Subject: Robot arm for our hire fleet

Hello,

We hire out robot cells for palletising and machine tending. A cell stands at one customer for a few months, is worked hard by people who don't own it, and then goes on a lorry to the next. We want a six-axis industrial robot arm for this fleet and would take 500 a year. The control cabinet is a separate order.

It must carry 70 kg, with the load's centre up to 150 mm in front of the tool flange, and reach 2100 mm from the base axis to the wrist centre. It has to work all round its base, a full turn, and swing a full load through half a turn at full reach in 2 s. Repeatability should be ±0.1 mm. The gripper needs two 6 mm air lines and eight signals, available at the elbow.

Our floor plates take four M20 anchors on a 475 mm square, and base and connectors must stay within 800 x 600 mm. Our hoists allow 650 kg. Our gripper plates have a ring-shaped spigot, 104 mm outside, 90 mm inside and 6 mm long, six M8 screws on a 125 mm circle, and an 8 mm dowel on that circle midway between two screws. Supply is 400 V three-phase.

Sites are dusty, with coolant splashes, so we ask for IP54. An arm may stand unpowered for a year and must still know its position. If it doesn't, our fitter must find every axis's zero without measuring instruments. Grease and wearing parts must be reachable without taking the arm apart.

We are aiming at a works cost of €16,000 for the arm. You build heavy machinery, and you told us that your largest machining table takes pieces up to 1300 mm, and that special tooling has to stay below about €100,000 in all.

Regards,
Fleet purchasing

## Design

**What the load asks of each joint**

70 kg weighs 687 N. With its centre 150 mm in front of the flange, and the flange 195 mm from the wrist centre, axes 4 and 5 see 687 x 0.345 = 237 Nm. The wrist's own weight adds an estimated 11 Nm. With the arm stretched out level, the load hangs 2.25 m from axis 2 and asks 1550 Nm. The links bring that to an estimated 3400 Nm, and axis 3 to an estimated 1440 Nm.

**Dividing the reach**

The shoulder stands 200 mm ahead of axis 1 and 520 mm up. The lower arm is 837 mm between axes. The forearm is 1050 mm, offset 170 mm, which makes 1064 mm from axis 3 to the wrist centre. The opposite split, with 1050 mm in the lower arm, loses: with hubs of 173 and 123 mm radius that casting would be 1346 mm long, too long for the 1300 mm table. Ours is 1133 mm.

**Holding the arm up without a balancer**

A 3 kW motor on axis 2 would give 14.3 x 161 x 0.8 = 1842 Nm, so a spring or gas balancer would have to carry the rest. A 5.5 kW motor gives 35 x 161 x 0.8 = 4508 Nm through a reducer rated at 4900 Nm, and carries the arm alone. The cost aim decides for the larger motor: a balancer brings its own cylinder, pivots and service.

The lower arm is joined from one side only. A fork would need a second bearing and bores in line. The price is that the load hangs about 145 mm beside the middle of the reducer's main bearings, which must take a side moment of 687 x 0.145 = 100 Nm from the payload alone.

**A fast half turn, with cables through the middle**

At full reach the load's inertia about axis 1 is 70 x 2.45² = 420 kg m². I allow the same again for the links. A 3 kW motor straight on a 35:1 reducer peaks at 43 x 35 x 0.8 = 1204 Nm, and half a turn would take about 3 s. A 20/82 spur stage before the reducer makes it 143.5:1. At the 4700 Nm limit and 140°/s the half turn takes about 1.7 s, with the motor at 3350 of its 3500 rpm.

The spur stage also moves the motor 127.5 mm off the axis. That frees the centre for a tube of 62 mm bore, through which 14 leads and two air hoses rise. They are gripped 0.85 m apart, so half a turn twists them 212° per metre; robot cable for 360° is specified.

**A stop that allows the whole turn**

A fixed stop costs travel. The turret's boss is about 38 mm wide at 200 mm radius; against a fixed nose only 13 mm wide, 51/200 rad or 15° would be lost. The stop is therefore a lever on the base, which the boss pushes over by 21° to either side. It is 42CrMo4, cast, quenched and tempered, on a pull dowel, so that it can be renewed. Axes 2 and 3 have blocks that meet bought polyurethane pads.

**Elbow and wrist**

| Axis | Drive | Rated at the joint | Gravity, estimated |
|---|---|---|---|
| 3 | 3 kW, 145:1 | 1600 Nm (reducer's limit) | 1440 Nm |
| 4 | 1.2 kW, 24/68 gears, 35:1 | 300 Nm | 248 Nm |
| 5 | 1.2 kW, belt, 105:1 | 315 Nm | 248 Nm |
| 6 | 1.2 kW, 26/34 gears, 51:1 | 200 Nm | small, load on its axis |

Axis 4 is hollow too, with a 35 mm bore for the wrist's leads. On axis 5 a motor in line with the reducer would add its 158 mm length outside the cheek. It lies across the forearm instead, 230 mm back, and drives through a 15 mm wide 5M belt. The motor's peak of 11.4 Nm on a 50.9 mm pulley pulls 448 N.

Six axes use only three motor sizes, which helps the cost and a hire fleet's spares.

**Iron below, aluminium beyond axis 4**

Each kilogram at the wrist centre costs axis 2 9.81 x 1.9 = 19 Nm. The forearm tube, 160 mm across with 9 mm walls, weighs 11 kg a metre in aluminium and 30 in iron. Forearm and wrist are therefore A356-T6. Base, turret, lower arm and elbow are ductile iron.

Between its hubs the lower arm is a closed box with 13 mm walls. The slimmest section of that box, near the elbow, is about 184 x 98 mm. Even axis 2's full 8000 Nm peak there would give only about 30 MPa. Strength doesn't set the wall; stiffness and casting do.

**Making 500 a year**

Sand casting suits the hollow links: patterns and core boxes are the cheapest tooling for shapes of this size, and the tooling money is tight. It asks for draft, mostly 1.5°, 3 mm of stock on machined faces, and openings that carry the cores. The lower arm's core rests in the mouths of its two covers.

Gears are 16MnCr5, hobbed, case-hardened and ground. The tool flange is turned from 42CrMo4. Brackets and plates are laser-cut sheet, and the two round covers are spun. The battery hood is folded, and its corners are welded. One small moulded guide leads the wrist's cables. Motors, reducers, bearings, seals, belt, pulleys and glands are bought.

**Leads outside the joints**

Beside axes 2 and 3 the leads loop in corrugated conduit, about 0.6 and 0.5 m long, between glands that grip them. Between the loops they run inside the lower arm. At the elbow a bracket carries a 12-pin socket with ten signals and two 6 mm air fittings. At axis 5 a 260 mm conduit rolls on the flanks of the moulded guide.

**Building and servicing it**

Reducer 1 goes into the turret first. The turret is set on the base, which stands on trestles, and is screwed on from under the dome. Lower arm, elbow, forearm and wrist follow, then the harness.

Every axis has two grease plugs reached from outside. The belt lies under a cover with ten screws. Every axis has a pair of 6 mm notches that take a gauge key only at zero. Axis 6 has no stop, so its notches also line up a whole turn away. None of the arm's own leads passes it, so there either place serves, provided the gripper's hoses and leads hang unwound; on axis 4 the leads would be wound up by a turn. There the head of an M10 screw on the forearm's adapter meets a steel block on the reducer's flange after 161° to either side, so the notches line up only once. At the axis's peak of 900 Nm the head takes 900/0.0926 = 9.7 kN, about 187 MPa of shear in the screw's 52 mm² core. Three lithium cells keep the encoders' turn counts. At 0.3 mA a year takes 2.6 Ah, and three AA cells of about 2.4 Ah hold 7.2.

**Check against the brief**

The model that follows doesn't yet have lifting points above its centre of mass, stops on axes 1 to 5 that bear a crash at full speed, or the lower peak torque that axis 5's belt needs; these three hold up its release.

- 70 kg at 150 mm: met for the drives' torque, on estimated link weights; the tightest joint is axis 3, with 10% left. The tilt on the reducers' bearings is to be tested.
- Reach: met; 200 + 837 + 1064 = 2101 mm. With 835 mm between the lower arm's axes it would be 1 mm short.
- Full turn: met, ±180°.
- Half turn in 2 s: 1.7 s worked out, to be tested.
- ±0.1 mm: to be tested. Tooth play in axis 1's spur stage alone allows 0.2/102.5/35 x 2290 = 0.13 mm, or ±0.06 mm, at the flange.
- Air and signals: met, two 6 mm fittings and ten signals.
- Anchors and gripper plate: met, with 22 mm holes on the 475 mm square, a 104 mm recess 7 mm deep, and six M8 threads and the 8 mm dowel hole on the 125 mm circle. The heads of the flange's own screws stand inside the spigot's ring, so a solid spigot would not fit. Standard ISO 9409-1 tools with M10 screws need an adapter.
- Base: met, 654 x 536 mm with connectors.
- Mass: about 530 kg estimated, to be weighed. Lifting: missed. The lifting threads are in the feet, below the centre of mass, so the lifting pose must be proved. Lifting points for the whole mass must go above that centre, on turret or lower arm; their size is to be worked out.
- 400 V supply: met, all six motors are made for it.
- IP54: to be tested. Folding leaves slits 1.5 mm wide at the corners of the battery hood, so they are welded shut. Over the bend of its bracket the hood's lower edge would gape. The bend ends 4 mm above the bracket's foot and the hood starts at 6 mm, so it stands on the flat, with a gasket all round its rim.
- A year unpowered: met by calculation. The battery's lead is bridged to the encoder leads on the robot's side of the signal connector, so that it still feeds them with the plug drawn. Zero without instruments: met. Without its stop, axis 4 could be zeroed a whole turn out if the fitter turned it the wrong way; the stop leaves it 2 x 161 = 322°.
- Service: met for grease and belt, missed for reducers and their seals, which need the arm taken apart. Would the fleet accept changing these in a workshop between hires? The carrier screws of reducer 1 are reached only with the base off the floor. Whether worn leads can be changed with the arm standing isn't shown, and has to be tried on the first arm. For new cells the battery hood's screws are driven from behind, in a gap of about 30 mm beside motor 1.
- Table: met, 1133 mm. Tooling: not costed; sand patterns and the single mould serve it.
- €16,000: not costed. Three motor sizes, no balancer and sand castings serve it. Arm and tooling must both be priced before release.

Other weak spots: the stops catch a link that is jogged too far or sinks with its brake released, not a crash at full speed, which is left to the controller's limits. Axis 5 has no stop yet: with its brake released the wrist can sink past 125° and strain its leads, so it needs one too. Lever, pads, axis 4's block and screws, axis 5's new stop, and the seats of them all must be sized to stop the full load at full speed, and crash-tested; they may grow heavier. About axis 1 the load and links bring 0.5 x 840 kg m² x (2.44 rad/s)² = 2500 J, or about 250 kN if they stop within 10 mm at the boss, so the steel lever also needs a buffer that gives way further, beyond the full turn. The belt's life at 448 N peaks is still to be tested. If it tears, the motor's brake no longer holds the load, so axis 5's peak torque must be cut to what the belt's maker allows, at some cost in acceleration, and the belt must be renewed before its tested life is up.

design.py (build123d, millimetres) builds the pieces and their assembly, and ends with product, the parts list, where each made piece names the folder of its shop programs. Its other words: bodies: what moves as one, the first standing still; joins: how the copies of a body hold; joints: a tree, each at 0 in the pose drawn; stops: copies that meet at the end of a range; couples: gears, screws, belts and cables; followers: pushed along until they touch; cables: drawn only; order: each copy with the way it comes from, and how far; show: about six seconds of the product at work; stands: false if it is held, hung or bolted down; mounted: what a wall, door or bench holds; pushed: stays until it is moved on; yearly: how many are made in a year; spec: the ratings, loads, sizes and flows of such a product; drives: what moves each axis; tools: tool points with their payload. Part 1 of 5:

FILE: design.py
"""Six-axis industrial robot, 70 kg payload, 2100 mm reach. It faces -x; the lower arm is on the +y side."""
import math
from dataclasses import dataclass
from functools import cache

from build123d import *


# ---------------------------------------------------------------- Axes
SHOULDER_AHEAD, SHOULDER_HIGH = 200, 520
ARM_LENGTH, ELBOW_OFFSET, FOREARM_LENGTH, FLANGE_OUT = 837, 170, 1050, 195
LEAN, WRIST_DOWN = 40, 35

ARM = Pos(-SHOULDER_AHEAD, 0, SHOULDER_HIGH) * Rot(0, LEAN, 0)  # on axis 2, z along the arm
ELBOW = ARM * Pos(0, 0, ARM_LENGTH)  # on axis 3
FOREARM = ELBOW * Pos(0, 0, ELBOW_OFFSET)  # on axis 4, which is its x
WRIST = FOREARM * Pos(-FOREARM_LENGTH, 0, 0) * Rot(0, -WRIST_DOWN, 0)  # on the wrist centre, x along axis 6

UP, DOWN, FAR, NEAR, REAR, FRONT = (0, 0, 1), (0, 0, -1), (0, 1, 0), (0, -1, 0), (1, 0, 0), (-1, 0, 0)
STOCK = 3  # on the machined faces of castings
DRAFT = 1.5
PLAY = 0.04  # of a pilot in its seat; it comes off the pilot
CENTRE = ((0, 0),)
TOOLING, TOOLING_SUNK = 7, (13.5, 9)  # holes that a casting is screwed down by while it is machined, and their counterbores
GAUGE = (6, 5)  # width and depth of the zero notches
GASKET, SQUEEZED = 1, 0.8  # NBR under every cover, free and fitted

# Metric screws: pitch, clearance hole, head diameter, key
METRIC = {3: (0.5, 3.4, 5.5, 2.5), 4: (0.7, 4.5, 7, 3), 5: (0.8, 5.5, 8.5, 4), 6: (1, 6.6, 10, 5), 8: (1.25, 9, 13, 6),
          10: (1.5, 11, 16, 8), 12: (1.75, 13.5, 18, 10), 16: (2, 17.5, 24, 14)}
TAP_DRILL = {3: 2.5, 4: 3.3, 5: 4.2, 6: 5, 8: 6.8, 10: 8.5, 12: 10.2, 16: 14}
POINT, JIG_POINT = 140, 118  # carbide and HSS drills
# Parallel keys, DIN 6885, by shaft: width, height over the shaft, keyway over the bore
KEYS = {19: (6, 2.5, 2.8), 22: (6, 2.5, 2.8), 35: (10, 3, 3.3), 60: (8, 3, 3.3), 90: (12, 3, 3.3)}
# Keyways by key: the middle of D10, so that the key still enters a hub that was quenched after broaching. Retaining compound fills the play at assembly
KEYWAYS = {6: 6.06, 8: 8.07, 10: 10.07, 12: 12.09}
DOWEL_LAND, DOWEL_PLAY, DOWEL_FLANK = 0.2, 0.03, 30  # diamond pins: a land as a share of the diameter, what comes off the lands, angle of the flats


def looking(way, x=0, y=0, z=0, across=None):
    """A plane through x, y, z that looks that way."""
    return Plane((x, y, z), x_dir=across or ((0, way[0], 0) if way[0] else REAR), z_dir=way)


def flipped(plane):
    return Plane(plane.origin, x_dir=plane.x_dir, z_dir=-plane.z_dir)


def shifted(plane, x=0, y=0, z=0, turn=0):
    return Plane(plane.location * Pos(x, y, z) * Rot(0, 0, turn))


def polar(radius, angle):
    return radius * math.cos(math.radians(angle)), radius * math.sin(math.radians(angle))


def circle_of(count, pcd, start=0):
    return tuple(polar(pcd / 2, start + 360 * k / count) for k in range(count))


def corners(wide, high):
    return tuple((a * wide / 2, b * high / 2) for a, b in ((1, 1), (-1, 1), (-1, -1), (1, -1)))


# ---------------------------------------------------------------- Sketches and features
def outline(*points):
    """A face through (u, v) corners; a third number rounds that corner."""
    shape = Face(Wire.make_polygon([p[:2] for p in points]))
    for u, v, radius in (p for p in points if len(p) == 3):
        shape = shape.fillet_2d(radius, [min(shape.vertices(), key=lambda c: math.hypot(c.X - u, c.Y - v))])
    return shape


def disc(d, u=0, v=0):
    return Face(Wire.make_circle(d / 2, Plane((u, v, 0))))


def panel(wide, high, radius=0, u=0, v=0):
    return outline(*[(u + a, v + b, radius) if radius else (u + a, v + b) for a, b in corners(wide, high)])


def hexagon(flats):
    return outline(*circle_of(6, flats / math.cos(math.radians(30))))


def oval(u0, r0, u1, r1):
    """Two circles on the u axis and their tangents."""
    angle = math.degrees(math.acos((r0 - r1) / (u1 - u0)))
    a, b = ([(u + polar(r, s * angle)[0], polar(r, s * angle)[1]) for s in (1, -1)] for u, r in ((u0, r0), (u1, r1)))
    return Face(Wire([Edge.make_three_point_arc(a[0], (u0 - r0, 0), a[1]), Edge.make_line(a[1], b[1]),
                      Edge.make_three_point_arc(b[1], (u1 + r1, 0), b[0]), Edge.make_line(b[0], a[0])]))


def pad(plane, shape, z0, z1, draft=0, mode=Mode.ADD):
    """Extrudes a sketch from z0 to z1 over a plane; with draft it narrows toward z1."""
    start = plane.offset(z0)
    if z1 < z0:
        start, shape = flipped(start), shape.mirror(Plane.XZ)
    sketch = shape if shape.normal_at().Z > 0 else -shape
    add(extrude(sketch, abs(z1 - z0), taper=draft, mode=Mode.PRIVATE).moved(start.location), mode=mode)


def turned(plane, *profile, mode=Mode.ADD):
    """Revolves (radius, z) corners about a plane's axis."""
    section = Plane(plane.origin, x_dir=plane.x_dir, z_dir=-plane.y_dir) * outline(*profile)
    return revolve(section, Axis(plane.origin, plane.z_dir), mode=mode)


def bores(plane, spots, *profile):
    """A revolved profile at each spot."""
    tool = Solid.revolve(Plane.XZ * outline(*profile), 360, Axis.Z)
    return [tool.moved(plane.location * Pos(*spot)) for spot in spots]


def blend(builder, radius):
    """Fillets the seam that the last feature made."""
    fillet(builder.edges(Select.NEW), radius)


def edges_where(part, test):
    """The edges whose ends and middle all pass a test."""
    return [e for e in part.edges() if all(test(e.position_at(t)) for t in (0, 0.25, 0.5, 0.75, 1))]


@dataclass(frozen=True)
class Facing:
    """A machined face. Its plane looks at the tool; size is a diameter, or a width and height."""
    name: str
    plane: Plane
    size: object
    spots: tuple = CENTRE
    hollow: float = 0  # diameter within which there is nothing to cut
    stock: float = STOCK

    def cuts(self):
        shapes = [panel(*self.size, 0, u, v) if isinstance(self.size, tuple) else disc(self.size, u, v) for u, v in self.spots]
        return [Solid.extrude(self.plane * shape, self.plane.z_dir * (self.stock + 1)) for shape in shapes]


@dataclass(frozen=True)
class Seat:
    """A round bore with a flat floor and a lead-in, opened from its cored diameter."""
    name: str
    plane: Plane
    d: float
    depth: float
    cored: float = 0
    lead: float = 1
    spots: tuple = CENTRE
    above: float = 0  # how far the wall is cleaned over the plane
    fit: bool = None  # whether it needs a finish pass; as a rule, if it has a lead-in

    def cuts(self):
        r = self.d / 2
        mouth = [(r, -self.lead), (r + self.lead, 0), (0, 0)] if self.lead else [(r, self.above), (0, self.above)]
        return bores(self.plane, self.spots, (0, -self.depth), (r, -self.depth), *mouth)


@dataclass(frozen=True)
class Holes:
    """Drilled, tapped, reamed or flat-bottomed holes."""
    name: str
    plane: Plane
    spots: tuple
    d: float
    depth: float
    kind: str = "drill"
    through: bool = False
    fine: float = 0  # pitch of a fine thread
    above: float = 0  # metal over the plane
    passage: float = 0  # depth of the drilling, where it runs on past the thread
    angle: float = POINT

    @property
    def pitch(self):
        return self.fine or METRIC[self.d][0]

    @property
    def drill(self):
        if self.kind == "tap":
            return self.d - self.fine if self.fine else TAP_DRILL[self.d]
        return round(self.d - 0.2, 1) if self.kind == "ream" else self.d

    @property
    def drilled(self):
        """Depth of the drill's full diameter."""
        if self.through:
            return self.depth + (2 if self.kind == "ream" else 0.5)
        return self.passage or self.depth + (3 * self.pitch if self.kind == "tap" else 2 if self.kind == "ream" else 0)

    @property
    def point(self):
        return 0 if self.kind == "flat" else self.drill / 2 / math.tan(math.radians(self.angle / 2))

    def cuts(self):
        r, core = self.d / 2, self.drill / 2
        if self.through or r == core:
            wall = [(r, -self.drilled)]
        else:
            wall = [(core, -self.drilled), (core, -self.depth), (r, -self.depth)]
        return bores(self.plane, self.spots, (0, -self.drilled - self.point), *wall, (r, self.above), (0, self.above))

    def threads(self):
        ends = [[list(self.plane.from_local_coords((*s, z))) for z in (0, -self.depth)] for s in self.spots]
        return [{"male": False, "d": self.d, "pitch": self.pitch, "from": a, "to": b} for a, b in ends]


@dataclass(frozen=True)
class Notch:
    """A zero notch; it runs out of the piece along its plane's x. A gauge key enters the two notches of an axis only at its zero."""
    name: str
    plane: Plane
    length: float
    spots: tuple = CENTRE

    def cuts(self):
        wide, deep = GAUGE
        slot = outline((0, -wide / 2, wide / 2 - 0.4), (self.length, -wide / 2), (self.length, wide / 2), (0, wide / 2, wide / 2 - 0.4))
        return [Solid.extrude(self.plane.offset(-deep) * slot, self.plane.z_dir * (deep + 1))]


@dataclass(frozen=True)
class Screws:
    """A set of socket screws. The plane lies under their heads; grip is what they clamp."""
    name: str
    size: int
    length: int
    plane: Plane
    spots: tuple
    grip: float

    def on(self, plane):
        return Screws(self.name, self.size, self.length, plane, self.spots, self.grip)

    def clear(self, thick=None, above=0):
        return Holes(self.name, self.plane, self.spots, METRIC[self.size][1], thick or self.grip, through=True, above=above)

    def clear_from_behind(self):
        return Holes(self.name, flipped(self.plane.offset(-self.grip)), tuple((u, -v) for u, v in self.spots), METRIC[self.size][1], self.grip, through=True)

    def sunk(self, deep):
        return Holes(self.name + " counterbores", self.plane.offset(deep), self.spots, math.ceil(METRIC[self.size][2] + 1), deep, "flat")

    def tapped(self, through=0):
        deep = through or math.ceil(self.length - self.grip + 1.6 * METRIC[self.size][0])
        return Holes(self.name, self.plane.offset(-self.grip), self.spots, self.size, deep, "tap", through=bool(through))

    def places(self, link=Location()):
        return [link * self.plane.location * Pos(*spot) for spot in self.spots]


def machine(features):
    """Takes faces, seats, holes and notches off the part that is being built."""
    for kind in (Facing, Seat, Holes, Notch):
        if cuts := [cut for feature in features if isinstance(feature, kind) for cut in feature.cuts()]:
            add(cuts, mode=Mode.SUBTRACT)


# ---------------------------------------------------------------- Bought drives
@dataclass(frozen=True)
class Motor:
    """AC servo motor with brake and absolute encoder. z = 0 is its flange face, the shaft points up, the sockets to +x."""
    kw: float
    torque: tuple  # rated, peak and of the brake, Nm
    rpm: tuple  # rated, top
    frame: float
    length: float
    flange: float
    cap: float
    cap_length: float
    pilot: float
    pcd: float
    screw: tuple  # size, length
    shaft: int
    shaft_length: float
    flat: float  # share of a side that the corner channels leave
    kg: float
    shoulder: float = 5

    @property
    def title(self):
        (rated, peak, brake), (speed, top) = self.torque, self.rpm
        return (f"AC servo motor {self.frame} frame 400 V {self.kw} kW, {rated} Nm at {speed} rpm, {peak} Nm peak, {top} rpm top, "
                f"with 24 V brake of {brake} Nm, absolute encoder, winding thermistor and shaft seal")

    def screws(self, plane):
        return Screws("motor screws", *self.screw, flipped(plane).offset(self.flange), circle_of(4, self.pcd, 45), self.flange)


BIG = Motor(5.5, (35, 88, 44), (1500, 3000), 176, 216, 20, 80, 48, 114.3, 200, (12, 35), 35, 79, 0.52, 26)
MIDDLE = Motor(3, (14.3, 43, 16), (2000, 3500), 130, 198, 12, 76, 38, 110, 145, (8, 25), 22, 70, 0.6, 12.5)
SMALL = Motor(1.2, (3.8, 11.4, 4), (3000, 4000), 80, 132, 8, 79, 26, 70, 90, (5, 16), 19, 40, 0.62, 3.8)
MOTOR_PILOT, MOTOR_SEAT = 6, 7  # length of a motor's pilot, depth of its seat


@dataclass(frozen=True)
class Reducer:
    """Two-stage cycloidal reducer with its main bearings. z = 0 is the case's mounting face, the output looks up. Its inside is simplified"""
    kind: str
    rated: float  # Nm; it takes 2.5 times as much in starting and stopping
    ratio: float
    flange_d: float
    flange: float
    pilot_d: float
    pilot: float
    nose: float
    out: float
    out_d: float
    out_plate: float
    case_bolts: tuple  # count, size, length, circle
    out_bolts: tuple  # count, size, length, circle, what they clamp
    dowel: tuple  # diameter, length, radius, angle
    input_d: float
    kg: float
    rear_bolts: tuple = ()  # angles of case screws that come from behind, through the housing; their threads run right through the flange
    collar: tuple = ()  # diameter and end z of a guard ring in front of the flange
    through_bolts: bool = False  # the output screws pass through the carrier from behind
    input_bearing: tuple = ()  # bore, outside and width of the ball bearing between the carrier and an input that no motor shaft carries
    end_float: float = 0  # between that bearing and its shoulder, where the input's other bearing is the fixed one

    title = property(lambda s: f"{s.kind} reducer {s.flange_d} x {s.pilot + s.out}, {s.rated} Nm, {s.ratio}:1")
    ring = property(lambda s: -min(7, s.pilot / 2))  # z of the O-ring on its pilot
    bore = property(lambda s: s.pilot_d - 2 * round(s.pilot_d / 20))
    hub = property(lambda s: s.bore - 2 * round(s.pilot_d / 16))
    spur = property(lambda s: round((s.pilot + s.out) / 11))
    back = property(lambda s: s.spur + 2 - s.pilot)  # the carrier's rear face
    tier = property(lambda s: (s.out - s.out_plate - s.back) / 4)  # bearing, disc, disc, bearing
    input_end = property(lambda s: s.out - s.out_plate - s.end_float)
    crank_circle = property(lambda s: round((s.hub + s.input_d) / 4) * 2)
    crank = property(lambda s: round(min(s.hub - s.input_d, s.crank_circle) / 5))
    post = property(lambda s: min(s.crank + 6, s.crank_circle // 4))
    posts = property(lambda s: tuple(polar(s.crank_circle / 2, a + b) for a in (0, 120, 240) for b in (40, 80)))
    case_dowel = property(lambda s: (s.case_bolts[3] / 2, 0))  # between two case screws

    def case_screws(self, plane=Plane.XY):
        count, size, length, pcd = self.case_bolts
        if self.rear_bolts:
            return Screws("reducer case screws", size, length, flipped(plane).offset(length - 12), tuple(polar(pcd / 2, -a) for a in self.rear_bolts), length - 12)
        return Screws("reducer case screws", size, length, plane.offset(self.flange), circle_of(count, pcd, 180 / count), self.flange)

    def out_screws(self, plane=Plane.XY):
        count, size, length, pcd, grip = self.out_bolts
        if self.through_bolts:
            return Screws("carrier screws", size, length, flipped(plane.offset(self.back)), self.posts, self.out - self.back + grip)
        return Screws("carrier screws", size, length, plane.offset(self.out + grip), circle_of(count, pcd), grip)

    def seat(self, plane, cored, past=1):
        return Seat("reducer seat", plane, self.pilot_d, self.pilot + past, cored)

    def out_seat(self, plane, deep, cored=0):
        return Seat("carrier seat", flipped(plane.offset(self.out - deep)), self.out_d, deep, cored)

    def dowel_hole(self, plane, start=0, through=0):
        d, length, radius, angle = self.dowel
        return Holes("dowel", flipped(plane.offset(self.out + start)), (polar(radius, -angle),), d + 0.02, through or length - d - start + 1, "ream", bool(through))

    def dowel_place(self, plane):
        d, _, radius, angle = self.dowel
        return plane.location * Rot(0, 0, angle) * Pos(radius, 0, self.out - d)

    def case_dowel_hole(self, plane):
        return Holes("case dowel", plane, (self.case_dowel,), self.dowel[0] + 0.02, self.dowel[0] + 1, "ream")


R1 = Reducer("hollow cycloidal", 2000, 35, 320, 40, 260, 35, 62, 83, 220, 32, (16, 12, 60, 290), (12, 16, 50, 170, 28), (10, 20, 85, 15), 100, 44, input_bearing=(80, 100, 10))
R2 = Reducer("cycloidal", 4900, 161, 324, 39, 264, 26, 75, 94, 220, 34, (20, 12, 60, 294), (12, 16, 50, 176, 25), (10, 20, 88, 15), 52, 54)
R3 = Reducer("cycloidal", 1600, 145, 226, 24, 186, 40, 44, 56, 156, 26, (12, 10, 40, 206), (12, 12, 35, 126, 18), (8, 16, 63, 15), 38, 20)
R4 = Reducer("hollow cycloidal", 490, 35, 232, 22, 176, 30, 31, 43, 150, 22, (8, 8, 100, 204), (6, 10, 110, 102, 17), (8, 36, 51, 180), 66, 11.5,
             rear_bolts=(45, 75, 105, 135, 165, 195, 285, 300), through_bolts=True, input_bearing=(50, 65, 7))
R5 = Reducer("cycloidal", 410, 105, 156, 16, 124, 10, 40, 50, 100, 20, (12, 6, 30, 140), (9, 8, 30, 80, 14), (6, 12, 40, 20), 24, 5.6, input_bearing=(12, 24, 6), end_float=0.5)
R6 = Reducer("cycloidal", 245, 51, 140, 25, 100, 14, 43, 49, 84, 15, (12, 5, 35, 114), (12, 6, 20, 72, 12), (4, 8, 26, 15), 24, 3.9, collar=(128, 51), input_bearing=(12, 24, 6))


@dataclass(frozen=True)
class GearPair:
    """Spur stage between a motor and its reducer"""
    module: float
    pinion: int
    gear: int
    width: float
    backlash: float = 0.1

    centres = property(lambda s: s.module * (s.pinion + s.gear) / 2)
    ratio = property(lambda s: s.gear / s.pinion)


GEARS_1, GEARS_4, GEARS_6 = GearPair(2.5, 20, 82, 24), GearPair(2, 24, 68, 20), GearPair(1.5, 26, 34, 16)
PINION_HUB = 32
END_WASHER = (6.4, 28, 2)  # on the motors' keyed shaft ends, under an M6 screw
PROUD = 0.5  # a hub stands so far past its shaft's end
BEARING_1, BEARING_4, BEARING_5, BEARING_6 = (90, 115, 13), (60, 78, 10), (25, 37, 7), (17, 30, 7)  # 6818, 6812, 6805, 6903
# Each bearing is tight on one ring only. Those of inputs 1, 4 and 6 are pressed on their shafts (k5 to m5), and float in their seats (G6) on a wave spring;
# that of input 5 is pressed into the cheek, and the pulley clamps it on a sliding journal (g6). Each input's other end runs in a bearing of its reducer, which takes the spring's push
JOURNAL_TIGHT, SMALL_JOURNAL_TIGHT, RING_PRESS, RING_SLIDE, JOURNAL_SLIDE = 0.015, 0.012, 0.015, 0.02, 0.01
PRELOAD = 2  # fitted height of the wave springs, which stand 4 high when free
WAVE_SPRINGS = {1: (104, 114, 300), 4: (70, 77, 200), 6: (25, 29.5, 60)}  # bore, outside, N
SEAL_1, SEAL_4, SEAL_5 = (70, 90, 10), (42, 55, 8), (30, 37, 4)  # lip seals on the cable tubes, and between reducer 5 and the belt
LEAD_IN = {70: (2, 6), 42: (1.75, 4.5), 30: (1.3, 2.4)}  # DIN 3760, by shaft: how far the cone that enters a seal rises, and its length
TUBE_RING = (3, 4, 1)  # the O-ring between a cable tube and its carrier: cord, depth of its gland, stretch
PLUG = (10, 1, 8)  # DIN 908 M10x1 grease plug: thread, pitch, length. Each axis has one to fill and one to let out
SPOT = 2  # depth of a plug's spot face in a cast wall
SHEET = 3
GLAND, REAR_GLAND, LEAD_GLAND = (50, 1.5, 12, 37), (32, 1.5, 12, 25), (25, 1.5, 11, 17)  # metric fittings: thread, pitch, length, bore
GLAND_HOLE, GLAND_HIGH, GLAND_NUT = GLAND[0] + 0.4, 40, (60, 6)
CONDUIT_D, WRIST_CONDUIT_D = 42.5, 21.2  # corrugated, NW 36 and NW 17
CLIP = (20, 15, 19, 1)  # rubber-lined P-clip: bore, width, reach from its screw, thickness of its band


def plug_holes(plane, passage, through=False, spot=18):
    """In a thin wall the thread goes right through."""
    return [Holes("plug spot face", plane.offset(STOCK), CENTRE, spot, STOCK, "flat"),
            Holes("grease plug", plane, CENTRE, PLUG[0], passage if through else PLUG[2] + 2, "tap", through, PLUG[1], passage=passage)]


def eye_thread(plane):
    """Takes an M12 eyebolt while the casting is lifted into place"""
    return Holes("lifting eye", plane, CENTRE, 12, 21, "tap", above=1, angle=JIG_POINT)


def clip_screw(plane):
    return Screws("clip screw", 5, 12, plane.offset(2 * CLIP[3]), CENTRE, 2 * CLIP[3])


# ---------------------------------------------------------------- Base
PLATE, PLATE_CORNER, PLATE_LOW, PLATE_TOP, ANCHOR_TOP = 536, 31, 6, 30, 35
ANCHORS, ANCHOR_D, FOOT = 475, 22, 112
DOME_R, DOME_WAIST, DOME_TOP_R, BASE_TOP, BASE_WALL = 242, (211, 98), 150, 148, 14
BOX_FRONT, BOX_BACK, BOX_WIDE, BOX_TOP, BOX_SLOPE = 243, 358, 300, 188, 8
NECK_WIDE, NECK_SLOPE, SIDE_BOX_WIDE, SIDE_BOX_TOP, STOP_SEAT, STOP_SEAT_X = 210, 17, 224, 131, 220, 268
# The stop of axis 1 is a lever between two abutments on the connector box. The turret's boss pushes it over to one of them, so that the axis makes a whole turn
ABUTMENT_GAP, SWING, SWING_LOW, SWING_THICK = 84, 21, 194, 24  # at their feet; degrees to each side; the lever's underside and thickness
PIVOT = looking(UP, 292, 0, SWING_LOW, FRONT)  # its x runs along the lever
PIVOT_PIN, PIVOT_THREAD, PIVOT_BOSS = (20, 60), (10, 18), (44, 45)  # pull dowel and its thread; width and depth of the boss that holds it
PIVOT_PRESS, PIVOT_PLAY, PIVOT_FLOAT = 0.015, 0.2, 0.5  # the pin is m6; the lever is greased, and loose on it and under its washer
PIVOT_END, PIVOT_WASHER, PIVOT_SCREW = PIVOT.offset(SWING_THICK + PIVOT_FLOAT), (10.5, 30, 2.5), 16
BASE_MOUTH = (216, 104)
AXIS_1 = looking(DOWN, z=225)
CARRIER_1 = shifted(AXIS_1, turn=-15)  # its grease port lies between two screws, over the plug's passage
GREASE_PORT, PORT_RING = (6, 85, 105), (7, 2)  # diameter, radius and angle on the carrier; bore and cord of its O-ring
PORT_FACE = flipped(shifted(CARRIER_1, *polar(*GREASE_PORT[1:]), R1.out))
BASE_CEILING = AXIS_1.origin.Z - R1.out - R1.out_bolts[4]
BOX_REAR = Plane(Pos(BOX_BACK, 0, PLATE_LOW) * Rot(0, -BOX_SLOPE, 0) * looking(REAR, z=92).location)
CONNECTOR_PLATE, CONNECTOR_SHEET = (264, 150), 6
PLATE_FACE = BOX_REAR.offset(SQUEEZED + CONNECTOR_SHEET)
PLATE_SCREWS = Screws("connector plate screws", 6, 16, PLATE_FACE, corners(244, 130) + ((0, 65), (0, -65)), SQUEEZED + CONNECTOR_SHEET)
CONNECTORS, CONNECTOR_MOUTH, CONNECTOR_PITCH = ((-46, 0), (46, 0)), (36, 86), (32, 103)  # size 16B bulkhead housings
CONNECTOR_SCREWS = Screws("connector screws", 4, 8, PLATE_FACE.offset(4), tuple((u + a, b) for u, _ in CONNECTORS for a, b in corners(*CONNECTOR_PITCH)), 4)
EARTH_SPOT, EARTH_LUG = (0, -30), (1, 20)  # the stud's place on the plate; thickness and reach of the ring terminal under its head
EARTH_SCREW = Screws("earth stud", 6, 16, flipped(shifted(PLATE_FACE, *EARTH_SPOT, -CONNECTOR_SHEET, 90)).offset(EARTH_LUG[0]), CENTRE, EARTH_LUG[0])
BULKHEAD, BULKHEAD_SIZE, BULKHEAD_WALL = BOX_REAR.offset(-82), (170, 88), 12  # it shuts the box off from the dome, and grips the harness
BULKHEAD_GLANDS, BULKHEAD_WINDOW = ((-36, 0), (36, 0)), 70
BULKHEAD_SCREWS = Screws("bulkhead screws", 5, 12, BULKHEAD.offset(SQUEEZED + SHEET), corners(154, 72), SQUEEZED + SHEET)
BOND_SCREW = Screws("earth screw of the base", 6, 12, shifted(BULKHEAD, -96, -12, EARTH_LUG[0], 90), CENTRE, EARTH_LUG[0])  # on bare metal beside it
BASE_PLUG = looking(NEAR, 0, -142, 134)
TUBE_1 = (70, 62, 124, 341)  # outside, bore, from, to
TUBE_1_PRESS, TUBE_4_PRESS = 0.08, 0.06

# ---------------------------------------------------------------- Turret
DRUM_R, DRUM_LOW, BAND_R, BAND_LOW = 171, 153, 185, 243
MARK_1_LOW = DRUM_LOW + 3  # the foot of the zero rib, which swings over the base's neck
TABLE_R, TABLE_LOW, TABLE_RIM, TABLE_TOP, TABLE_WALL = 234, 285, 299, 321, 12
MOTOR_1_ANGLE, MOTOR_1_HIGH = -60, 352
MOTOR_1_SIDE = shifted(Plane.XY, turn=MOTOR_1_ANGLE)  # x runs out through motor 1
MOTOR_1 = flipped(shifted(MOTOR_1_SIDE, GEARS_1.centres, 0, MOTOR_1_HIGH))
GEAR_1_LOW = MOTOR_1_HIGH - MIDDLE.shaft_length
BEARING_1_LOW = GEAR_1_LOW + GEARS_1.width + 2
SEAL_1_LOW = BEARING_1_LOW + BEARING_1[2] + PRELOAD
AXIS_2 = looking(FAR, -SHOULDER_AHEAD, 121, SHOULDER_HIGH)
SHOULDER_R, RECESS_R, RECESS_FLOOR, RIM_LEAN, RIM_Y = 175, 159, 69, 15, -8
MOTOR_2 = looking(FAR, -SHOULDER_AHEAD, 66, SHOULDER_HIGH, across=DOWN)
WEB_Y, MARK_2 = (85, 103), 706
WEB_GLAND = looking(FAR, 60, WEB_Y[0] + 5, 425)
TUBE_BOSS, CLAMP = TUBE_1[3] + 6, (60, 102, 14)  # the harness clamp over the tube: bore, outside, height
CLAMP_SCREWS = Screws("harness clamp screws", 5, 20, looking(UP, z=TUBE_BOSS + CLAMP[2]), ((0, -44), (0, 44)), CLAMP[2])
LUG_ANGLE, LUG_Y = 152, (90, 130)  # the forward stop of axis 2, from upright
LUG = shifted(looking(FAR, -SHOULDER_AHEAD, 0, SHOULDER_HIGH), turn=-90 - LUG_ANGLE)  # x runs out along the lug's face
BUFFER = (36, 36, 10)  # polyurethane, bonded to a steel back that its button-head screws clamp
LUG_FACE = Plane(LUG.from_local_coords((213, -BUFFER[2], 111)), x_dir=FAR, z_dir=LUG.y_dir)
BUFFER_SPOTS = ((-9, 0), (9, 0))
LUG_SCREWS = Screws("buffer screws", 6, 12, LUG_FACE.offset(3), BUFFER_SPOTS, 3)
REAR_LUG_ANGLE, REAR_LUG_AT, REAR_LUG_LONG, REAR_LUG_Y = 61, (207, 67), 58, (WEB_Y[1], 145)  # the rear stop of axis 2, behind the web
REAR_LUG = shifted(shifted(looking(FAR, -SHOULDER_AHEAD, 0, SHOULDER_HIGH), turn=REAR_LUG_ANGLE - 90), *REAR_LUG_AT)  # on its buffer's seat; x runs out along it
REAR_LUG_FACE = Plane(REAR_LUG.from_local_coords((0, 0, 125)), x_dir=REAR_LUG.x_dir, z_dir=-REAR_LUG.y_dir)
REAR_LUG_SCREWS = LUG_SCREWS.on(REAR_LUG_FACE.offset(LUG_SCREWS.grip))
GATE_PAD = looking(FAR, 0, TABLE_R + 1, (TABLE_LOW + TABLE_RIM) / 2)
TURRET_PLUG = looking(UP, 120, 40, TABLE_TOP - SPOT)
SHOULDER_PLUGS = [looking(NEAR, 103 * side - SHOULDER_AHEAD, RECESS_FLOOR + SPOT, SHOULDER_HIGH - 52 * side) for side in (1, -1)]  # beside motor 2
BATTERY_BOX = (40, 124, 114)  # out, along, high
HOOD_LOW = 6  # from the bracket's foot up to the hood, which stands on the flat above the bend
BATTERY_WALL = Plane(MOTOR_1_SIDE.location * looking(REAR, 228, 7, MOTOR_1_HIGH + HOOD_LOW + BATTERY_BOX[2] / 2).location)  # the bracket's outer face, behind the hood's middle
BRACKET_SHEET, HOOD_SHEET = 2, 1.5
BATTERY_SCREWS = Screws("battery bracket screws", 6, 12, shifted(MOTOR_1_SIDE, 207, 7, MOTOR_1_HIGH + BRACKET_SHEET), ((0, -42), (0, 42)), BRACKET_SHEET)
BOARD, BOARD_PITCH, BOARD_POST = (92, 84, 1.6), (82, 74), 6
BOARD_HOLE, BOARD_PLUG = 3.2, (-22, -32)
CELL_ROWS, CELL_PADS, CELL_PEGS = (27, 8, -11), 52, ((2.75, 6), (49.25, -6))  # AA holders, with their pegs from the plus pad
BOARD_SCREWS = Screws("board screws", 3, 6, BATTERY_WALL.offset(BOARD_POST + BOARD[2]), corners(*BOARD_PITCH), BOARD[2])
HOOD_SCREWS = Screws("hood screws", 4, 10, flipped(BATTERY_WALL).offset(BRACKET_SHEET), ((-51, 0), (51, 0)), BRACKET_SHEET)
HOOD_GLAND = (-36, 24, 12.2)  # along, out, hole

# ---------------------------------------------------------------- Lower arm
AXIS_2_ARM, AXIS_3_ARM = looking(FAR, y=AXIS_2.origin.Y), looking(FAR, y=134, z=ARM_LENGTH)
ARM_FACE, ARM_WALL, ARM_EDGE = 175, 13, 10
HUB_2_R, HUB_3_R = 173, 123
SKIRT_2, SKIRT_3 = 124, 138  # where the hubs end toward turret and elbow
ARM_WAIST = ((94, 260, 520), (92, 715, 200))  # half width, height, radius of the flanks
ARM_BACK = ((-190, 234), (-80, 261), (15, 281), (200, 298), (525, 287), (700, 274), (800, 252), (975, 212))  # height, y
CAP_2, CAP_3 = (250, 300), (188, 262)  # diameter and y of the cover seats
MOUTH_2, MOUTH_3 = 208, 152
CAP_SHEET, CAP_RISE, CAP_TOP = 2, 22, 80  # the covers are domed, so that the harness has room to bend under them
CAP_GRIP = SQUEEZED + CAP_SHEET
CAP_2_SCREWS = Screws("shoulder cover screws", 6, 10, looking(FAR, y=CAP_2[1] + CAP_GRIP), circle_of(6, 228), CAP_GRIP)
CAP_3_SCREWS = Screws("elbow cover screws", 6, 10, looking(FAR, y=CAP_3[1] + CAP_GRIP, z=ARM_LENGTH), circle_of(6, 170), CAP_GRIP)
CUP_ROOM = 5  # between a cored cup and the reducer that turns in it
MARK_3_ANGLE, MARK_3_WIDE = 66, 56
MARK_3 = shifted(looking(FAR, z=ARM_LENGTH), turn=MARK_3_ANGLE)  # the block of this zero mark is also the rear stop of axis 3
STOP_2_ANGLE, STOP_3_ANGLE, STOP_3_R = 15, 36, 153  # of the blocks' faces from the arm's middle
STOP_3 = shifted(looking(FAR, z=ARM_LENGTH), turn=90 + STOP_3_ANGLE)
STOP_3_Y = 155
STOP_3_FACE = Plane(STOP_3.from_local_coords((STOP_3_R, -BUFFER[2], STOP_3_Y)), x_dir=STOP_3.x_dir, z_dir=STOP_3.y_dir)
REAR_STOP_3_FACE = Plane(MARK_3.from_local_coords((STOP_3_R, -MARK_3_WIDE / 2, STOP_3_Y)), x_dir=MARK_3.x_dir, z_dir=-MARK_3.y_dir)
STOP_3_SCREWS, REAR_STOP_3_SCREWS = (LUG_SCREWS.on(face.offset(LUG_SCREWS.grip)) for face in (STOP_3_FACE, REAR_STOP_3_FACE))
ELBOW_PADS = AXIS_3_ARM.origin.Y  # the pads on the elbow's far side are machined level with the reducer's face
STOP_BLOCK = (36, 86, 34)  # on the elbow, as wide as the buffers that it meets: across, along, high
STOP_MITRES = (13, 33)  # of its forward and rear end, so that each lies flat on its buffer
STOP_BLOCK_AT = shifted(shifted(shifted(looking(FAR, y=ELBOW_PADS), turn=90 + STOP_3_ANGLE + 72), STOP_3_R, turn=STOP_MITRES[0]), 0, STOP_BLOCK[1] / 2)
STOP_SCREWS = Screws("stop block screws", 16, 40, STOP_BLOCK_AT.offset(17), ((0, -22), (0, 14)), 17)

# ---------------------------------------------------------------- Elbow
AXIS_3 = looking(FAR, y=AXIS_3_ARM.origin.Y)
ELBOW_R, ELBOW_NEAR, DRUM_4_R, ELBOW_FRONT, ELBOW_REAR = 121, 65, 115, -215, -116
MOTOR_3 = looking(FAR, y=14, across=FRONT)
AXIS_4 = looking(FRONT, -219, 0, ELBOW_OFFSET)  # its x runs out through motor 4
MOTOR_4 = looking(FRONT, -110, -GEARS_4.centres, ELBOW_OFFSET, across=UP)
BLISTER_R, REAR_WALL, CONDUIT_BOSS = 44, 12, 24
GEAR_WALL = looking(FRONT, ELBOW_REAR - REAR_WALL, 0, ELBOW_OFFSET)  # the rear wall's inner face
CONDUIT_FACE = looking(REAR, ELBOW_REAR + CONDUIT_BOSS, 0, ELBOW_OFFSET)
GEAR_4_FRONT = MOTOR_4.origin.X - SMALL.shaft_length
ELBOW_PLUGS = [looking(NEAR, 0, ELBOW_NEAR + SPOT, z) for z in (-90, 90)]  # of axis 3
DRUM_PLUGS = [looking(NEAR, -160, -100, ELBOW_OFFSET - 68), looking(REAR, ELBOW_REAR - SPOT, 0, ELBOW_OFFSET + 68)]  # of axis 4
ELBOW_STUDS = Holes("cable tie holes", looking(NEAR, -131, -136, ELBOW_OFFSET), ((0, -16), (0, 16)), 4, 6, "tap")
LOWER_STUD = Holes("lower cable tie hole", looking(NEAR, -136, -113, ELBOW_OFFSET - 43), CENTRE, 4, 6, "tap")
TOOL_PAD, TOOL_PAD_SIZE = looking(UP, -176, 0, ELBOW_OFFSET + DRUM_4_R + 12), 70
REAR_BEND = (40, 60, 62)  # the angled fitting on axis 4: radius, height and reach of its mouth
HARNESS_BRACKET, HARNESS_SHEET = looking(FAR, -150, ELBOW_PADS, 290), 6  # on its gland's axis
HARNESS_SCREWS = Screws("harness bracket screws", 8, 20, HARNESS_BRACKET.offset(HARNESS_SHEET), ((-44, 100), (-10, 100)), HARNESS_SHEET)
HARNESS_PAD = shifted(HARNESS_BRACKET, -27, 100)
ELBOW_CLIP = shifted(looking(REAR, ELBOW_REAR, 0, 72), turn=45)  # for the leads of motor 3; the drill passes in front of that motor's pad
FITTING_PAD = looking(NEAR, -204, -120, ELBOW_OFFSET + 4)
FITTING_SCREWS = Screws("fitting bracket screws", 6, 12, FITTING_PAD.offset(SHEET), ((-2, -13), (-2, 13)), SHEET)
FITTING_PLATE = looking(FRONT, -192, 0, ELBOW_OFFSET)
USER_SOCKET, AIR_FITTINGS = (162, 2), ((146, 44), (178, 50))
TUBE_4 = (42, 35, -275, -106)  # outside, bore, from, to

# ---------------------------------------------------------------- Forearm
AXIS_4_FOREARM = looking(FRONT, AXIS_4.origin.X)
ROOT, COLLAR_R, ADAPTER_REAR, ADAPTER_SPIGOT = -279, 110, -253, (70, 8)
TUBE = ((-335, 91), (-460, 84), (-570, 80), (-880, 80))  # x, radius
FOREARM_WALL = 9
CHEEK_IN, CHEEK_OUT, CHEEK_R, BEAM_BACK = 92, 140, 88, 104
SCOOP_FOOT, SCOOP_ANGLE = (-718, -80), 38
BELT_CENTRES, BELT_BOX_R, BELT_ROOM_R = 230, 79, 66  # 620-5M belt on two 32-tooth pulleys
MOTOR_5_X = BELT_CENTRES - FOREARM_LENGTH
POCKET = (-895, -727, 62)  # front, rear, half width
LEDGE, SLIDE_THICK, SLIDE_R = 99, 10, 62.5
MOTOR_5 = looking(FAR, MOTOR_5_X, LEDGE)
AXIS_5 = looking(NEAR, -FOREARM_LENGTH, CHEEK_IN)
BELT_FLOOR = 118
SEAL_5_AT = looking(FAR, -FOREARM_LENGTH, CHEEK_IN + R5.pilot + 1)  # seal and bearing share one bore, in the floor of the reducer's seat
BEARING_5_AT = SEAL_5_AT.offset(SEAL_5[2] + 0.5)
BEARING_5_END = BEARING_5_AT.origin.Y + BEARING_5[2]
CHEEK_PLUGS = [looking(UP, side * 34 - FOREARM_LENGTH, 110, 86) for side in (1, -1)]  # on top of the cheek
CHEEK_PORTS = Holes("grease ports", flipped(SEAL_5_AT), ((-34, 30), (34, 30)), 6, 8)  # from their passages into the reducer's seat
BELT_TEETH, BELT_PITCH, BELT_WIDTH, PULLEY_WIDTH, PULLEY_FLANGE = 32, 5, 15, 17, (58, 2)
PULLEY_D = BELT_TEETH * BELT_PITCH / math.pi - 1.14  # HTD 5M
PULLEY_GROOVE = (2.2, 1.6, 0.5)  # HTD 5M: depth, radius at the root and at the tips; the flanks open 6 degrees
PULLEY_TOP = LEDGE + SMALL.shaft_length + PROUD
SLIDE_SCREWS = Screws("slide screws", 6, 20, MOTOR_5.offset(SLIDE_THICK + 1.6), corners(26, 104), SLIDE_THICK + 1.6)
SLIDE_NOSE, SLIDE_TRAVEL = 58, 4
TENSION_BLOCK = (14, 36, 12)  # along, across, high
TENSION_SCREWS = Screws("tension block screws", 5, 20, shifted(MOTOR_5, -SLIDE_NOSE - 23, 0, TENSION_BLOCK[2]), ((0, -11), (0, 11)), TENSION_BLOCK[2])
TENSION_BOLT = (6, 40, 6.5)  # thread, length, height over the ledge
TENSION_AXIS = looking(FRONT, MOTOR_5_X - SLIDE_NOSE, LEDGE + TENSION_BOLT[2])  # on the bolt's tip
CHEEK_FACE = looking(FAR, -FOREARM_LENGTH, CHEEK_OUT)
CHEEK_COVER = CHEEK_FACE.offset(SQUEEZED)
CHEEK_COVER_HIGH, CHEEK_COVER_WALL, CHEEK_COVER_RIM = 16, 5, 7
CHEEK_SCREWS = Screws("cheek cover screws", 5, 16, CHEEK_COVER.offset(CHEEK_COVER_RIM), ((-76, 0), (BELT_CENTRES + 71.5, 0))
                      + tuple((u, s * v) for u, v in ((-26, 72), (75, 75), (165, 73), (BELT_CENTRES + 30, 65)) for s in (1, -1)), SQUEEZED + CHEEK_COVER_RIM)
LEAD_PAD = looking(NEAR, -912, 45)
LEAD_SCREWS = Screws("lead bracket screws", 6, 12, LEAD_PAD.offset(BRACKET_SHEET), ((0, -13), (0, 13)), BRACKET_SHEET)
LEAD_LEG = 43  # from the screws to the bracket's leg
LEAD_OUTLET = looking(FRONT, LEAD_PAD.origin.X + LEAD_LEG - BRACKET_SHEET, 9, 52)  # the gland in that leg, where the conduit to the wrist starts
FOREARM_CLIP = looking(NEAR, -736, 76, 8)  # on a boss in the pocket's floor, for the leads of motors 5 and 6
USER_PADS = looking(NEAR, -677, -86, 8), looking(DOWN, -706, 5, -86, across=FRONT)
USER_PAD_PITCH = 46, 34

# ---------------------------------------------------------------- Wrist
AXIS_5_WRIST, AXIS_6 = looking(NEAR, y=CHEEK_IN), looking(FRONT, -127)  # the x of axis 6 runs out through motor 6
WRIST_R, WRIST_NEAR, WRIST_FACE, WRIST_FAR, NOSE_R = 86, 3, 20, 74, 70
MOTOR_6 = looking(FRONT, -50, -GEARS_6.centres, across=DOWN)
MOTOR_6_PAD = (86, 12)
GEAR_6_REAR, GEAR_6_LENGTH = -73, 25
GEAR_6_SHIM = (17, 24, 1)  # between gear 6 and its bearing
BEARING_6_AT = looking(REAR, GEAR_6_REAR + GEAR_6_SHIM[2])
CARRIER_RING = (64.6, 96, 3)  # hard steel between the heads of carrier 5's screws and the aluminium: bore, outside, thickness
RING_FLOOR = R5.out_screws(AXIS_5_WRIST).plane.offset(-CARRIER_RING[2])
# The conduit to motor 6 runs in the gap between the wrist's drum and its cover. It is held in the throat of a guide, on whose two flanks it rolls as axis 5 turns
GUIDE_R, GUIDE_HIGH, GUIDE_FLANK, GUIDE_ANGLE, GUIDE_BACK = 82, 22, 40, 22, 20
GUIDE = looking(NEAR, y=WRIST_FACE)
THROAT = shifted(shifted(GUIDE, turn=GUIDE_ANGLE), -GUIDE_BACK)  # its x is the way that the conduit leaves
GUIDE_BEND, GUIDE_GROOVES = 30, ((6, 2), (9, 9))  # behind it a stepped groove pinches the two leads: radius; width and floor of each step
WRIST_COVER_SCREWS = Screws("wrist cover screws", 5, 35, GUIDE.offset(GUIDE_HIGH + BRACKET_SHEET), tuple(polar(62, a) for a in (-105, 105)), GUIDE_HIGH + BRACKET_SHEET)
MARK_5_ANGLE, MARK_6_ANGLE = -30, 105
WRIST_STUDS = Holes("cable tie holes", looking(NEAR, -69, -88), ((0, -23), (0, 23)), 4, 6, "tap")
WRIST_PLUGS = [looking(NEAR, -80, -86), looking(FAR, -104, 67)]
FLANGE_D, FLANGE_THICK, FLANGE_PCD, FLANGE_RECESS, FLANGE_BORE, FLANGE_BOSS = 140, 15, 125, (104, 7), (40, 8), (96, 8)
TOOL_FACE = looking(FRONT, -FLANGE_OUT)


# ================================================================ Base
def abutment_at(z):
    """How far an abutment's drafted face lies from the middle."""
    return ABUTMENT_GAP / 2 + (z - BOX_TOP) * math.tan(math.radians(DRAFT))

@cache
def base_skin():
    with BuildPart() as neck:
        pad(Plane.XY, panel(BOX_FRONT - 90, NECK_WIDE + 3, 0, (BOX_FRONT + 110) / 2), PLATE_TOP, BOX_TOP, 1)
        split(bisect_by=Plane(Pos(100, 0, 128) * Rot(0, -NECK_SLOPE, 0)), keep=Keep.BOTTOM)
    with BuildPart() as skin:
        plate = panel(PLATE, PLATE, PLATE_CORNER)
        pad(Plane.XY, plate, PLATE_LOW, PLATE_TOP, DRAFT)
        edge, inner = PLATE / 2 - 0.7, PLATE / 2 - FOOT
        for turn in (0, 90, 180, 270):
            corner = shifted(Plane.XY, turn=turn)
            pad(corner, outline((edge, edge, PLATE_CORNER), (inner, edge), (inner, inner, 12), (edge, inner)), PLATE_LOW, -STOCK, DRAFT)
            pad(corner, outline((edge, edge, PLATE_CORNER), (186, edge), (140, 196), (196, 140), (edge, 186)), PLATE_TOP, ANCHOR_TOP, DRAFT)
            pad(corner, disc(39, ANCHORS / 2, ANCHORS / 2), ANCHOR_TOP, ANCHOR_TOP + STOCK, DRAFT)
        with BuildSketch(Plane.XZ) as dome:
            with BuildLine():
                ThreePointArc((DOME_R, PLATE_TOP), DOME_WAIST, (DOME_TOP_R, BASE_TOP + STOCK))
                Polyline((DOME_TOP_R, BASE_TOP + STOCK), (0, BASE_TOP + STOCK), (0, PLATE_LOW), (DOME_R + 8, PLATE_LOW), (DOME_R + 8, PLATE_TOP), (DOME_R, PLATE_TOP))
            make_face()
            fillet(dome.vertices().sort_by_distance((DOME_R, PLATE_TOP))[0], 6)
        revolve(axis=Axis.Z)
        # Neck, connector box and side box
        add(neck.part)
        blend(skin, 3)
        back = BOX_BACK + STOCK
        lean, side = (BOX_TOP - PLATE_LOW) * math.tan(math.radians(BOX_SLOPE)), (BOX_TOP - PLATE_LOW) * math.tan(math.radians(1))
        loft([Plane.XY.offset(z) * outline((BOX_FRONT - side + s, -BOX_WIDE / 2 - side + s, 4), (back - b, -BOX_WIDE / 2 - side + s, 4),
                                           (back - b, BOX_WIDE / 2 + side - s, 4), (BOX_FRONT - side + s, BOX_WIDE / 2 + side - s, 4))
              for z, s, b in ((PLATE_LOW, 0, 0), (BOX_TOP, side, lean))], ruled=True)
        pad(Plane.XY, panel(SIDE_BOX_WIDE, 166, 4, 0, PLATE / 2 - 84), PLATE_TOP, SIDE_BOX_TOP, 1)
        # The ribbed abutments and the pivot pad of the swing stop, and the zero mark
        for x in (STOP_SEAT_X - 18, STOP_SEAT_X + 18):
            loft([Plane.XY.offset(z) * panel(thick, long, 0, x) for z, thick, long in ((BOX_TOP, 9, 200), (STOP_SEAT + STOCK, 7, 150))], ruled=True)
        pad(Plane.XY, panel(34, 144, 3, STOP_SEAT_X), BOX_TOP, STOP_SEAT + STOCK, DRAFT)
        foot, top = (abutment_at(z) for z in (BOX_TOP, STOP_SEAT + STOCK))
        pad(looking(REAR), outline((-foot, BOX_TOP, 5), (foot, BOX_TOP, 5), (top, STOP_SEAT + STOCK), (-top, STOP_SEAT + STOCK)), BOX_FRONT, BOX_BACK, mode=Mode.SUBTRACT)
        pad(PIVOT, disc(PIVOT_BOSS[0]), BOX_TOP - SWING_LOW - 1, STOCK, DRAFT)
        blend(skin, 3)
        pad(Plane.XY, panel(44, 28, 3, -175), 110, BASE_TOP + 2, DRAFT)
        blend(skin, 3)
        pad(BASE_PLUG, disc(44), 0, 70, mode=Mode.SUBTRACT)
    return skin.part


def bulkhead_window():
    return oval(BULKHEAD_GLANDS[0][0], BULKHEAD_WINDOW / 2, BULKHEAD_GLANDS[1][0], BULKHEAD_WINDOW / 2)


@cache
def base_room():
    """The hollow under the dome, with the neck and boxes"""
    with BuildPart() as room:
        foot, ceiling = DOME_R - BASE_WALL, BASE_CEILING - STOCK
        turned(Plane.XY, (0, -STOCK), (foot - 14, -STOCK), (foot - 14, PLATE_TOP - 6), (foot, PLATE_TOP + 4), (foot - 18, 82, 90), (166, 122, 12),
               (122, 122, 8), (108, ceiling), (0, ceiling))
        pad(BASE_PLUG, disc(64), -14, 80, mode=Mode.SUBTRACT)
        pad(Plane.XZ, outline((130, 22), (130, 122), (BOX_FRONT + 20, 162), (BOX_FRONT + 20, 22)), BASE_WALL - NECK_WIDE / 2, NECK_WIDE / 2 - BASE_WALL)
        pad(Plane.XZ, outline((BOX_FRONT + 12, 20, 6), (BOX_FRONT + 12, BOX_TOP - 12, 6), (BOX_BACK - 42, BOX_TOP - 12, 6), (BOX_BACK - 20, 20, 6)),
            BASE_WALL - BOX_WIDE / 2, BOX_WIDE / 2 - BASE_WALL)
        pad(BOX_REAR, panel(*BASE_MOUTH, 10), -28, 8)
        # The wall behind the connectors, with its pad and window
        pad(BULKHEAD, panel(NECK_WIDE, 220), -BULKHEAD_WALL, -1, mode=Mode.SUBTRACT)
        for side in (1, -1):  # the neck's walls run on to it, and feed it
            pad(BULKHEAD, panel(BASE_WALL, 220, 0, side * (NECK_WIDE - BASE_WALL) / 2), -2 * BULKHEAD_WALL, -1, mode=Mode.SUBTRACT)
        pad(BULKHEAD, panel(BULKHEAD_SIZE[0] + 20, BULKHEAD_SIZE[1] + 2, 10, -9), -2, STOCK, mode=Mode.SUBTRACT)
        pad(BULKHEAD, bulkhead_window(), -BULKHEAD_WALL - 6, STOCK + 1)
        pad(PIVOT, panel(78, PIVOT_BOSS[0], 0, 6), 0, -PIVOT_BOSS[1], DRAFT, Mode.SUBTRACT)  # the pivot's boss runs from that wall to the rear one
        pad(Plane.XY, panel(SIDE_BOX_WIDE - 2 * BASE_WALL, 130, 8, 0, PLATE / 2 - BASE_WALL - 67), PLATE_TOP + 2, SIDE_BOX_TOP - BASE_WALL)
        pad(Plane.XY, disc(TUBE_1[1] - 2 * STOCK), ceiling, BASE_TOP + STOCK + 1)
    return room.part


ANCHOR_SPOTS = corners(ANCHORS, ANCHORS)
# Each foot has a reamed hole for a dowel into the floor plate, and two threads: for jacking screws, and for the eyebolts that the whole robot is lifted by
DOWEL_SPOTS = circle_of(4, ANCHORS * math.sqrt(2) - 60, 45)
JACK_SPOTS = tuple(spot for side in (4.5, -4.5) for spot in circle_of(4, ANCHORS * math.sqrt(2), 45 + side))
BASE_CUTS = [
    Facing("feet", looking(DOWN), (FOOT + 8, FOOT + 8), corners(PLATE - FOOT, PLATE - FOOT)),
    Facing("screw seat inside the dome", looking(DOWN, z=BASE_CEILING), 250),
    R1.out_screws(CARRIER_1).clear(),
    Facing("top", looking(UP, z=BASE_TOP), 2 * DOME_TOP_R + 16, hollow=TUBE_1[1] - 2 * STOCK),
    R1.out_seat(AXIS_1, BASE_TOP - AXIS_1.origin.Z + R1.out, TUBE_1[1] - 2 * STOCK),
    Seat("tube seat", looking(UP, z=AXIS_1.origin.Z - R1.out), TUBE_1[0] - TUBE_1_PRESS, AXIS_1.origin.Z - R1.out - TUBE_1[2], TUBE_1[1] - 2 * STOCK),
    Seat("cable way", looking(UP, z=TUBE_1[2]), TUBE_1[1], TUBE_1[2] - BASE_CEILING + 1, TUBE_1[1] - 2 * STOCK, 0),
    R1.dowel_hole(CARRIER_1),
    Holes("seat of the port's O-ring", PORT_FACE, CENTRE, 12, 0.75 * PORT_RING[1], "flat"),
    Holes("grease port", PORT_FACE, CENTRE, GREASE_PORT[0], PORT_FACE.origin.Z - BASE_PLUG.origin.Z),
    Facing("anchor pads", looking(UP, z=ANCHOR_TOP), 42, ANCHOR_SPOTS),
    Holes("anchor holes", looking(DOWN), ANCHOR_SPOTS, ANCHOR_D, ANCHOR_TOP, through=True),
    Holes("dowel holes", looking(DOWN), DOWEL_SPOTS, 10, ANCHOR_TOP, "ream", True),
    Holes("jacking and lifting threads", looking(UP, z=ANCHOR_TOP), JACK_SPOTS, 12, ANCHOR_TOP - TOOLING_SUNK[1], "tap", True),
    Holes("tooling counterbores", looking(DOWN), JACK_SPOTS, *TOOLING_SUNK, above=STOCK, angle=JIG_POINT),
    Facing("range stop seat", looking(UP, STOP_SEAT_X, 0, STOP_SEAT), (56, 164)),
    Holes("range stop screws", looking(UP, STOP_SEAT_X, 0, STOP_SEAT), corners(22, 118), 6, 10, "tap"),
    Facing("pivot pad", PIVOT, PIVOT_BOSS[0] + 4),
    Seat("pivot seat", PIVOT, PIVOT_PIN[0], PIVOT_PIN[1] - SWING_THICK - PIVOT_FLOAT),
    plug_holes(BASE_PLUG, 60)[1],
    Holes("rating plate screws", looking(NEAR, 292, -BOX_WIDE / 2 - 2, 83), corners(76, 50), 5, 8, "tap", above=1),
    Notch("zero of axis 1", looking(UP, -170, 0, BASE_TOP + 2, FRONT), 32),
    Facing("connector face", BOX_REAR, (BOX_WIDE + 16, BOX_TOP + 12)),
    PLATE_SCREWS.tapped(),
    Facing("bulkhead pad", BULKHEAD, (BASE_MOUTH[0] - 6, BASE_MOUTH[1] - 6)),
    BULKHEAD_SCREWS.tapped(),
    BOND_SCREW.tapped(),
]


@cache
def base_casting():
    with BuildPart() as casting:
        add(base_skin())
        add(base_room(), mode=Mode.SUBTRACT)
    return casting.part


def make_base():
    with BuildPart() as base:
        add(base_casting())
        machine(BASE_CUTS)
    return base.part


# ================================================================ Swing stop
SWING_HUB, SWING_SHOULDER = 40, 34  # diameter; from the pivot to the lever's widest place
NOSE_FOOT, SWING_REACH = 62, 96  # from the pivot to the centres of the nose's heel and tip
NOSE_WEDGE, NOSE = 10, ((19, 7, 26), (38, 6.5, 18))  # half angle of the nose that the turret's boss meets; height over the lever, tip radius and length at its waist and top
SWING_TOP = Plane.XY.offset(SWING_THICK)
SWING_CUTS = [
    Facing("underside", looking(DOWN, 42), (136, 66)),
    Seat("pivot bore", looking(DOWN), PIVOT_PIN[0] + PIVOT_PLAY, SWING_THICK + 1),
    Facing("washer face", SWING_TOP, PIVOT_WASHER[1] + 6),
]


def swing_circle(u):
    """The place and radius of a circle between the lever's flanks, which lie flat on the abutments."""
    return u, abutment_at(SWING_LOW + SWING_THICK) - u * math.sin(math.radians(SWING))


@cache
def swing_stop_casting():
    shoulder, tip, slope = swing_circle(SWING_SHOULDER), swing_circle(SWING_REACH), math.sin(math.radians(NOSE_WEDGE))
    with BuildSketch() as plan:
        add([oval(0, SWING_HUB / 2, *shoulder), oval(*shoulder, *tip)])
    with BuildPart() as lever:
        pad(SWING_TOP, plan.sketch.face(), 0, -SWING_THICK - STOCK, DRAFT)
        pad(SWING_TOP, disc(PIVOT_WASHER[1] + 4), 0, STOCK, 45)  # stock for the washer face
        loft([SWING_TOP * oval(*swing_circle(NOSE_FOOT), *tip)]
             + [SWING_TOP.offset(high) * oval(SWING_REACH - long, r + long * slope, SWING_REACH, r) for high, r, long in NOSE], ruled=True)
    return lever.part


def make_swing_stop():
    with BuildPart() as lever:
        add(swing_stop_casting())
        machine(SWING_CUTS)
    return lever.part


# ================================================================ Turret
SHOULDER = looking(FAR, -SHOULDER_AHEAD, 0, SHOULDER_HIGH)


@cache
def shoulder_skin():
    """The housing of axis 2 on its flared foot, cut off at the leaning rim."""
    with BuildPart() as shoulder:
        back = AXIS_2.origin.Y + STOCK
        turned(SHOULDER, (0, -90), (SHOULDER_R - 6, -90), (SHOULDER_R + 1, 86), (SHOULDER_R - 4, back), (0, back))
        loft([Plane.XY.offset(z) * outline((front, -110), (front - 14, 10, 120), (front - 4, back - 6, 14), (rear, back - 6, 10), (rear, -110))
              for z, front, rear in ((TABLE_LOW - 1, -213, -66), (304, -218, -65), (345, -250, -58), (410, -308, -46), (500, -330, -34))])
        split(bisect_by=Plane(Pos(0, RIM_Y, SHOULDER_HIGH) * Rot(-RIM_LEAN, 0, 0) * looking(FAR).location), keep=Keep.TOP)
        fillet(min(shoulder.faces().filter_by(GeomType.PLANE), key=lambda f: f.normal_at().Y).edges().filter_by(lambda e: e.center().Z > TABLE_LOW), 2)
    return shoulder.part


@cache
def turret_skin():
    with BuildSketch() as seat:
        RectangleRounded(MIDDLE.frame, MIDDLE.frame, 12)
        with Locations(*circle_of(4, MIDDLE.pcd, 45)):
            Circle(17)
        fillet(seat.vertices().filter_by(lambda v: abs(max(abs(v.X), abs(v.Y)) - MIDDLE.frame / 2) < 0.01), 12)
    with BuildPart() as skin:
        turned(Plane.XY, (0, DRUM_LOW), (DRUM_R - 0.8, DRUM_LOW, 2), (DRUM_R + 0.8, BAND_LOW, 3), (BAND_R - 0.3, BAND_LOW, 2), (BAND_R + 0.3, TABLE_LOW - 8, 14), (TABLE_R, TABLE_LOW, 3),
               (TABLE_R - 0.3, TABLE_RIM, 3), (214, TABLE_RIM + 1, 10), (172, TABLE_TOP, 30), (66, TABLE_TOP, 5), (64, TUBE_BOSS, 4), (0, TUBE_BOSS))
        pad(Plane.XY, outline((-260, -135), (-196, -135), (-203, -104, 30), (-206, -60), (-206, 112), (-260, 112)), BAND_LOW, TABLE_TOP, mode=Mode.SUBTRACT)
        add(shoulder_skin())
        pad(looking(NEAR), outline((-88, 648), (178, 476, 40), (192, TABLE_RIM), (-88, TABLE_RIM)), -WEB_Y[1], -WEB_Y[0])
        fillet(skin.edges(Select.NEW).filter_by(lambda e: e.bounding_box().max.Y < WEB_Y[0] + 1), 3)
        # Pad of motor 1 with its four bosses, and the lugs for the battery box
        pad(shifted(MOTOR_1_SIDE, GEARS_1.centres), seat.sketch.face(), TABLE_RIM - 4, MOTOR_1_HIGH + STOCK, DRAFT)
        for u, v in BATTERY_SCREWS.spots:
            pad(shifted(BATTERY_SCREWS.plane, z=-BATTERY_SCREWS.plane.origin.Z), panel(48, 28, 12, u - 10, v), TABLE_RIM - 4, MOTOR_1_HIGH + STOCK, DRAFT)
        # Gate pad, stop lugs, zero marks and the boss at the front
        pad(Plane.XY, panel(70, 30, 4, 0, GATE_PAD.origin.Y + STOCK - 15), TABLE_LOW + 3, TABLE_RIM, DRAFT)
        pad(LUG, outline((150, -BUFFER[2]), (234, -BUFFER[2]), (234, -30, 4), (150, -62)), LUG_Y[0], AXIS_2.origin.Y - 1)
        pad(LUG, outline((190, -BUFFER[2]), (234, -BUFFER[2]), (234, -30, 4), (190, -46)), *LUG_Y)
        pad(REAR_LUG, outline((-60, 0), (19, 0), (19, REAR_LUG_LONG, 8), (-100, REAR_LUG_LONG)), REAR_LUG_Y[0], AXIS_2.origin.Y - 1)
        pad(REAR_LUG, outline((-19, 0), (19, 0), (19, REAR_LUG_LONG, 8), (-19, REAR_LUG_LONG, 8)), *REAR_LUG_Y)
        pad(Plane.XY, panel(30, 34, 4, -SHOULDER_AHEAD, 100), 670, MARK_2, DRAFT)
        pad(Plane.XY, panel(44, 40, 4, -185), TABLE_LOW + 1, BAND_LOW - 4, DRAFT)
        loft([Plane.XY.offset(z) * panel(2 * out, wide, 0, 5 - DRUM_R) for z, out, wide in ((BAND_LOW, 17, 27), (190, 16, 25), (MARK_1_LOW, 15, 18))], ruled=True)
    return skin.part
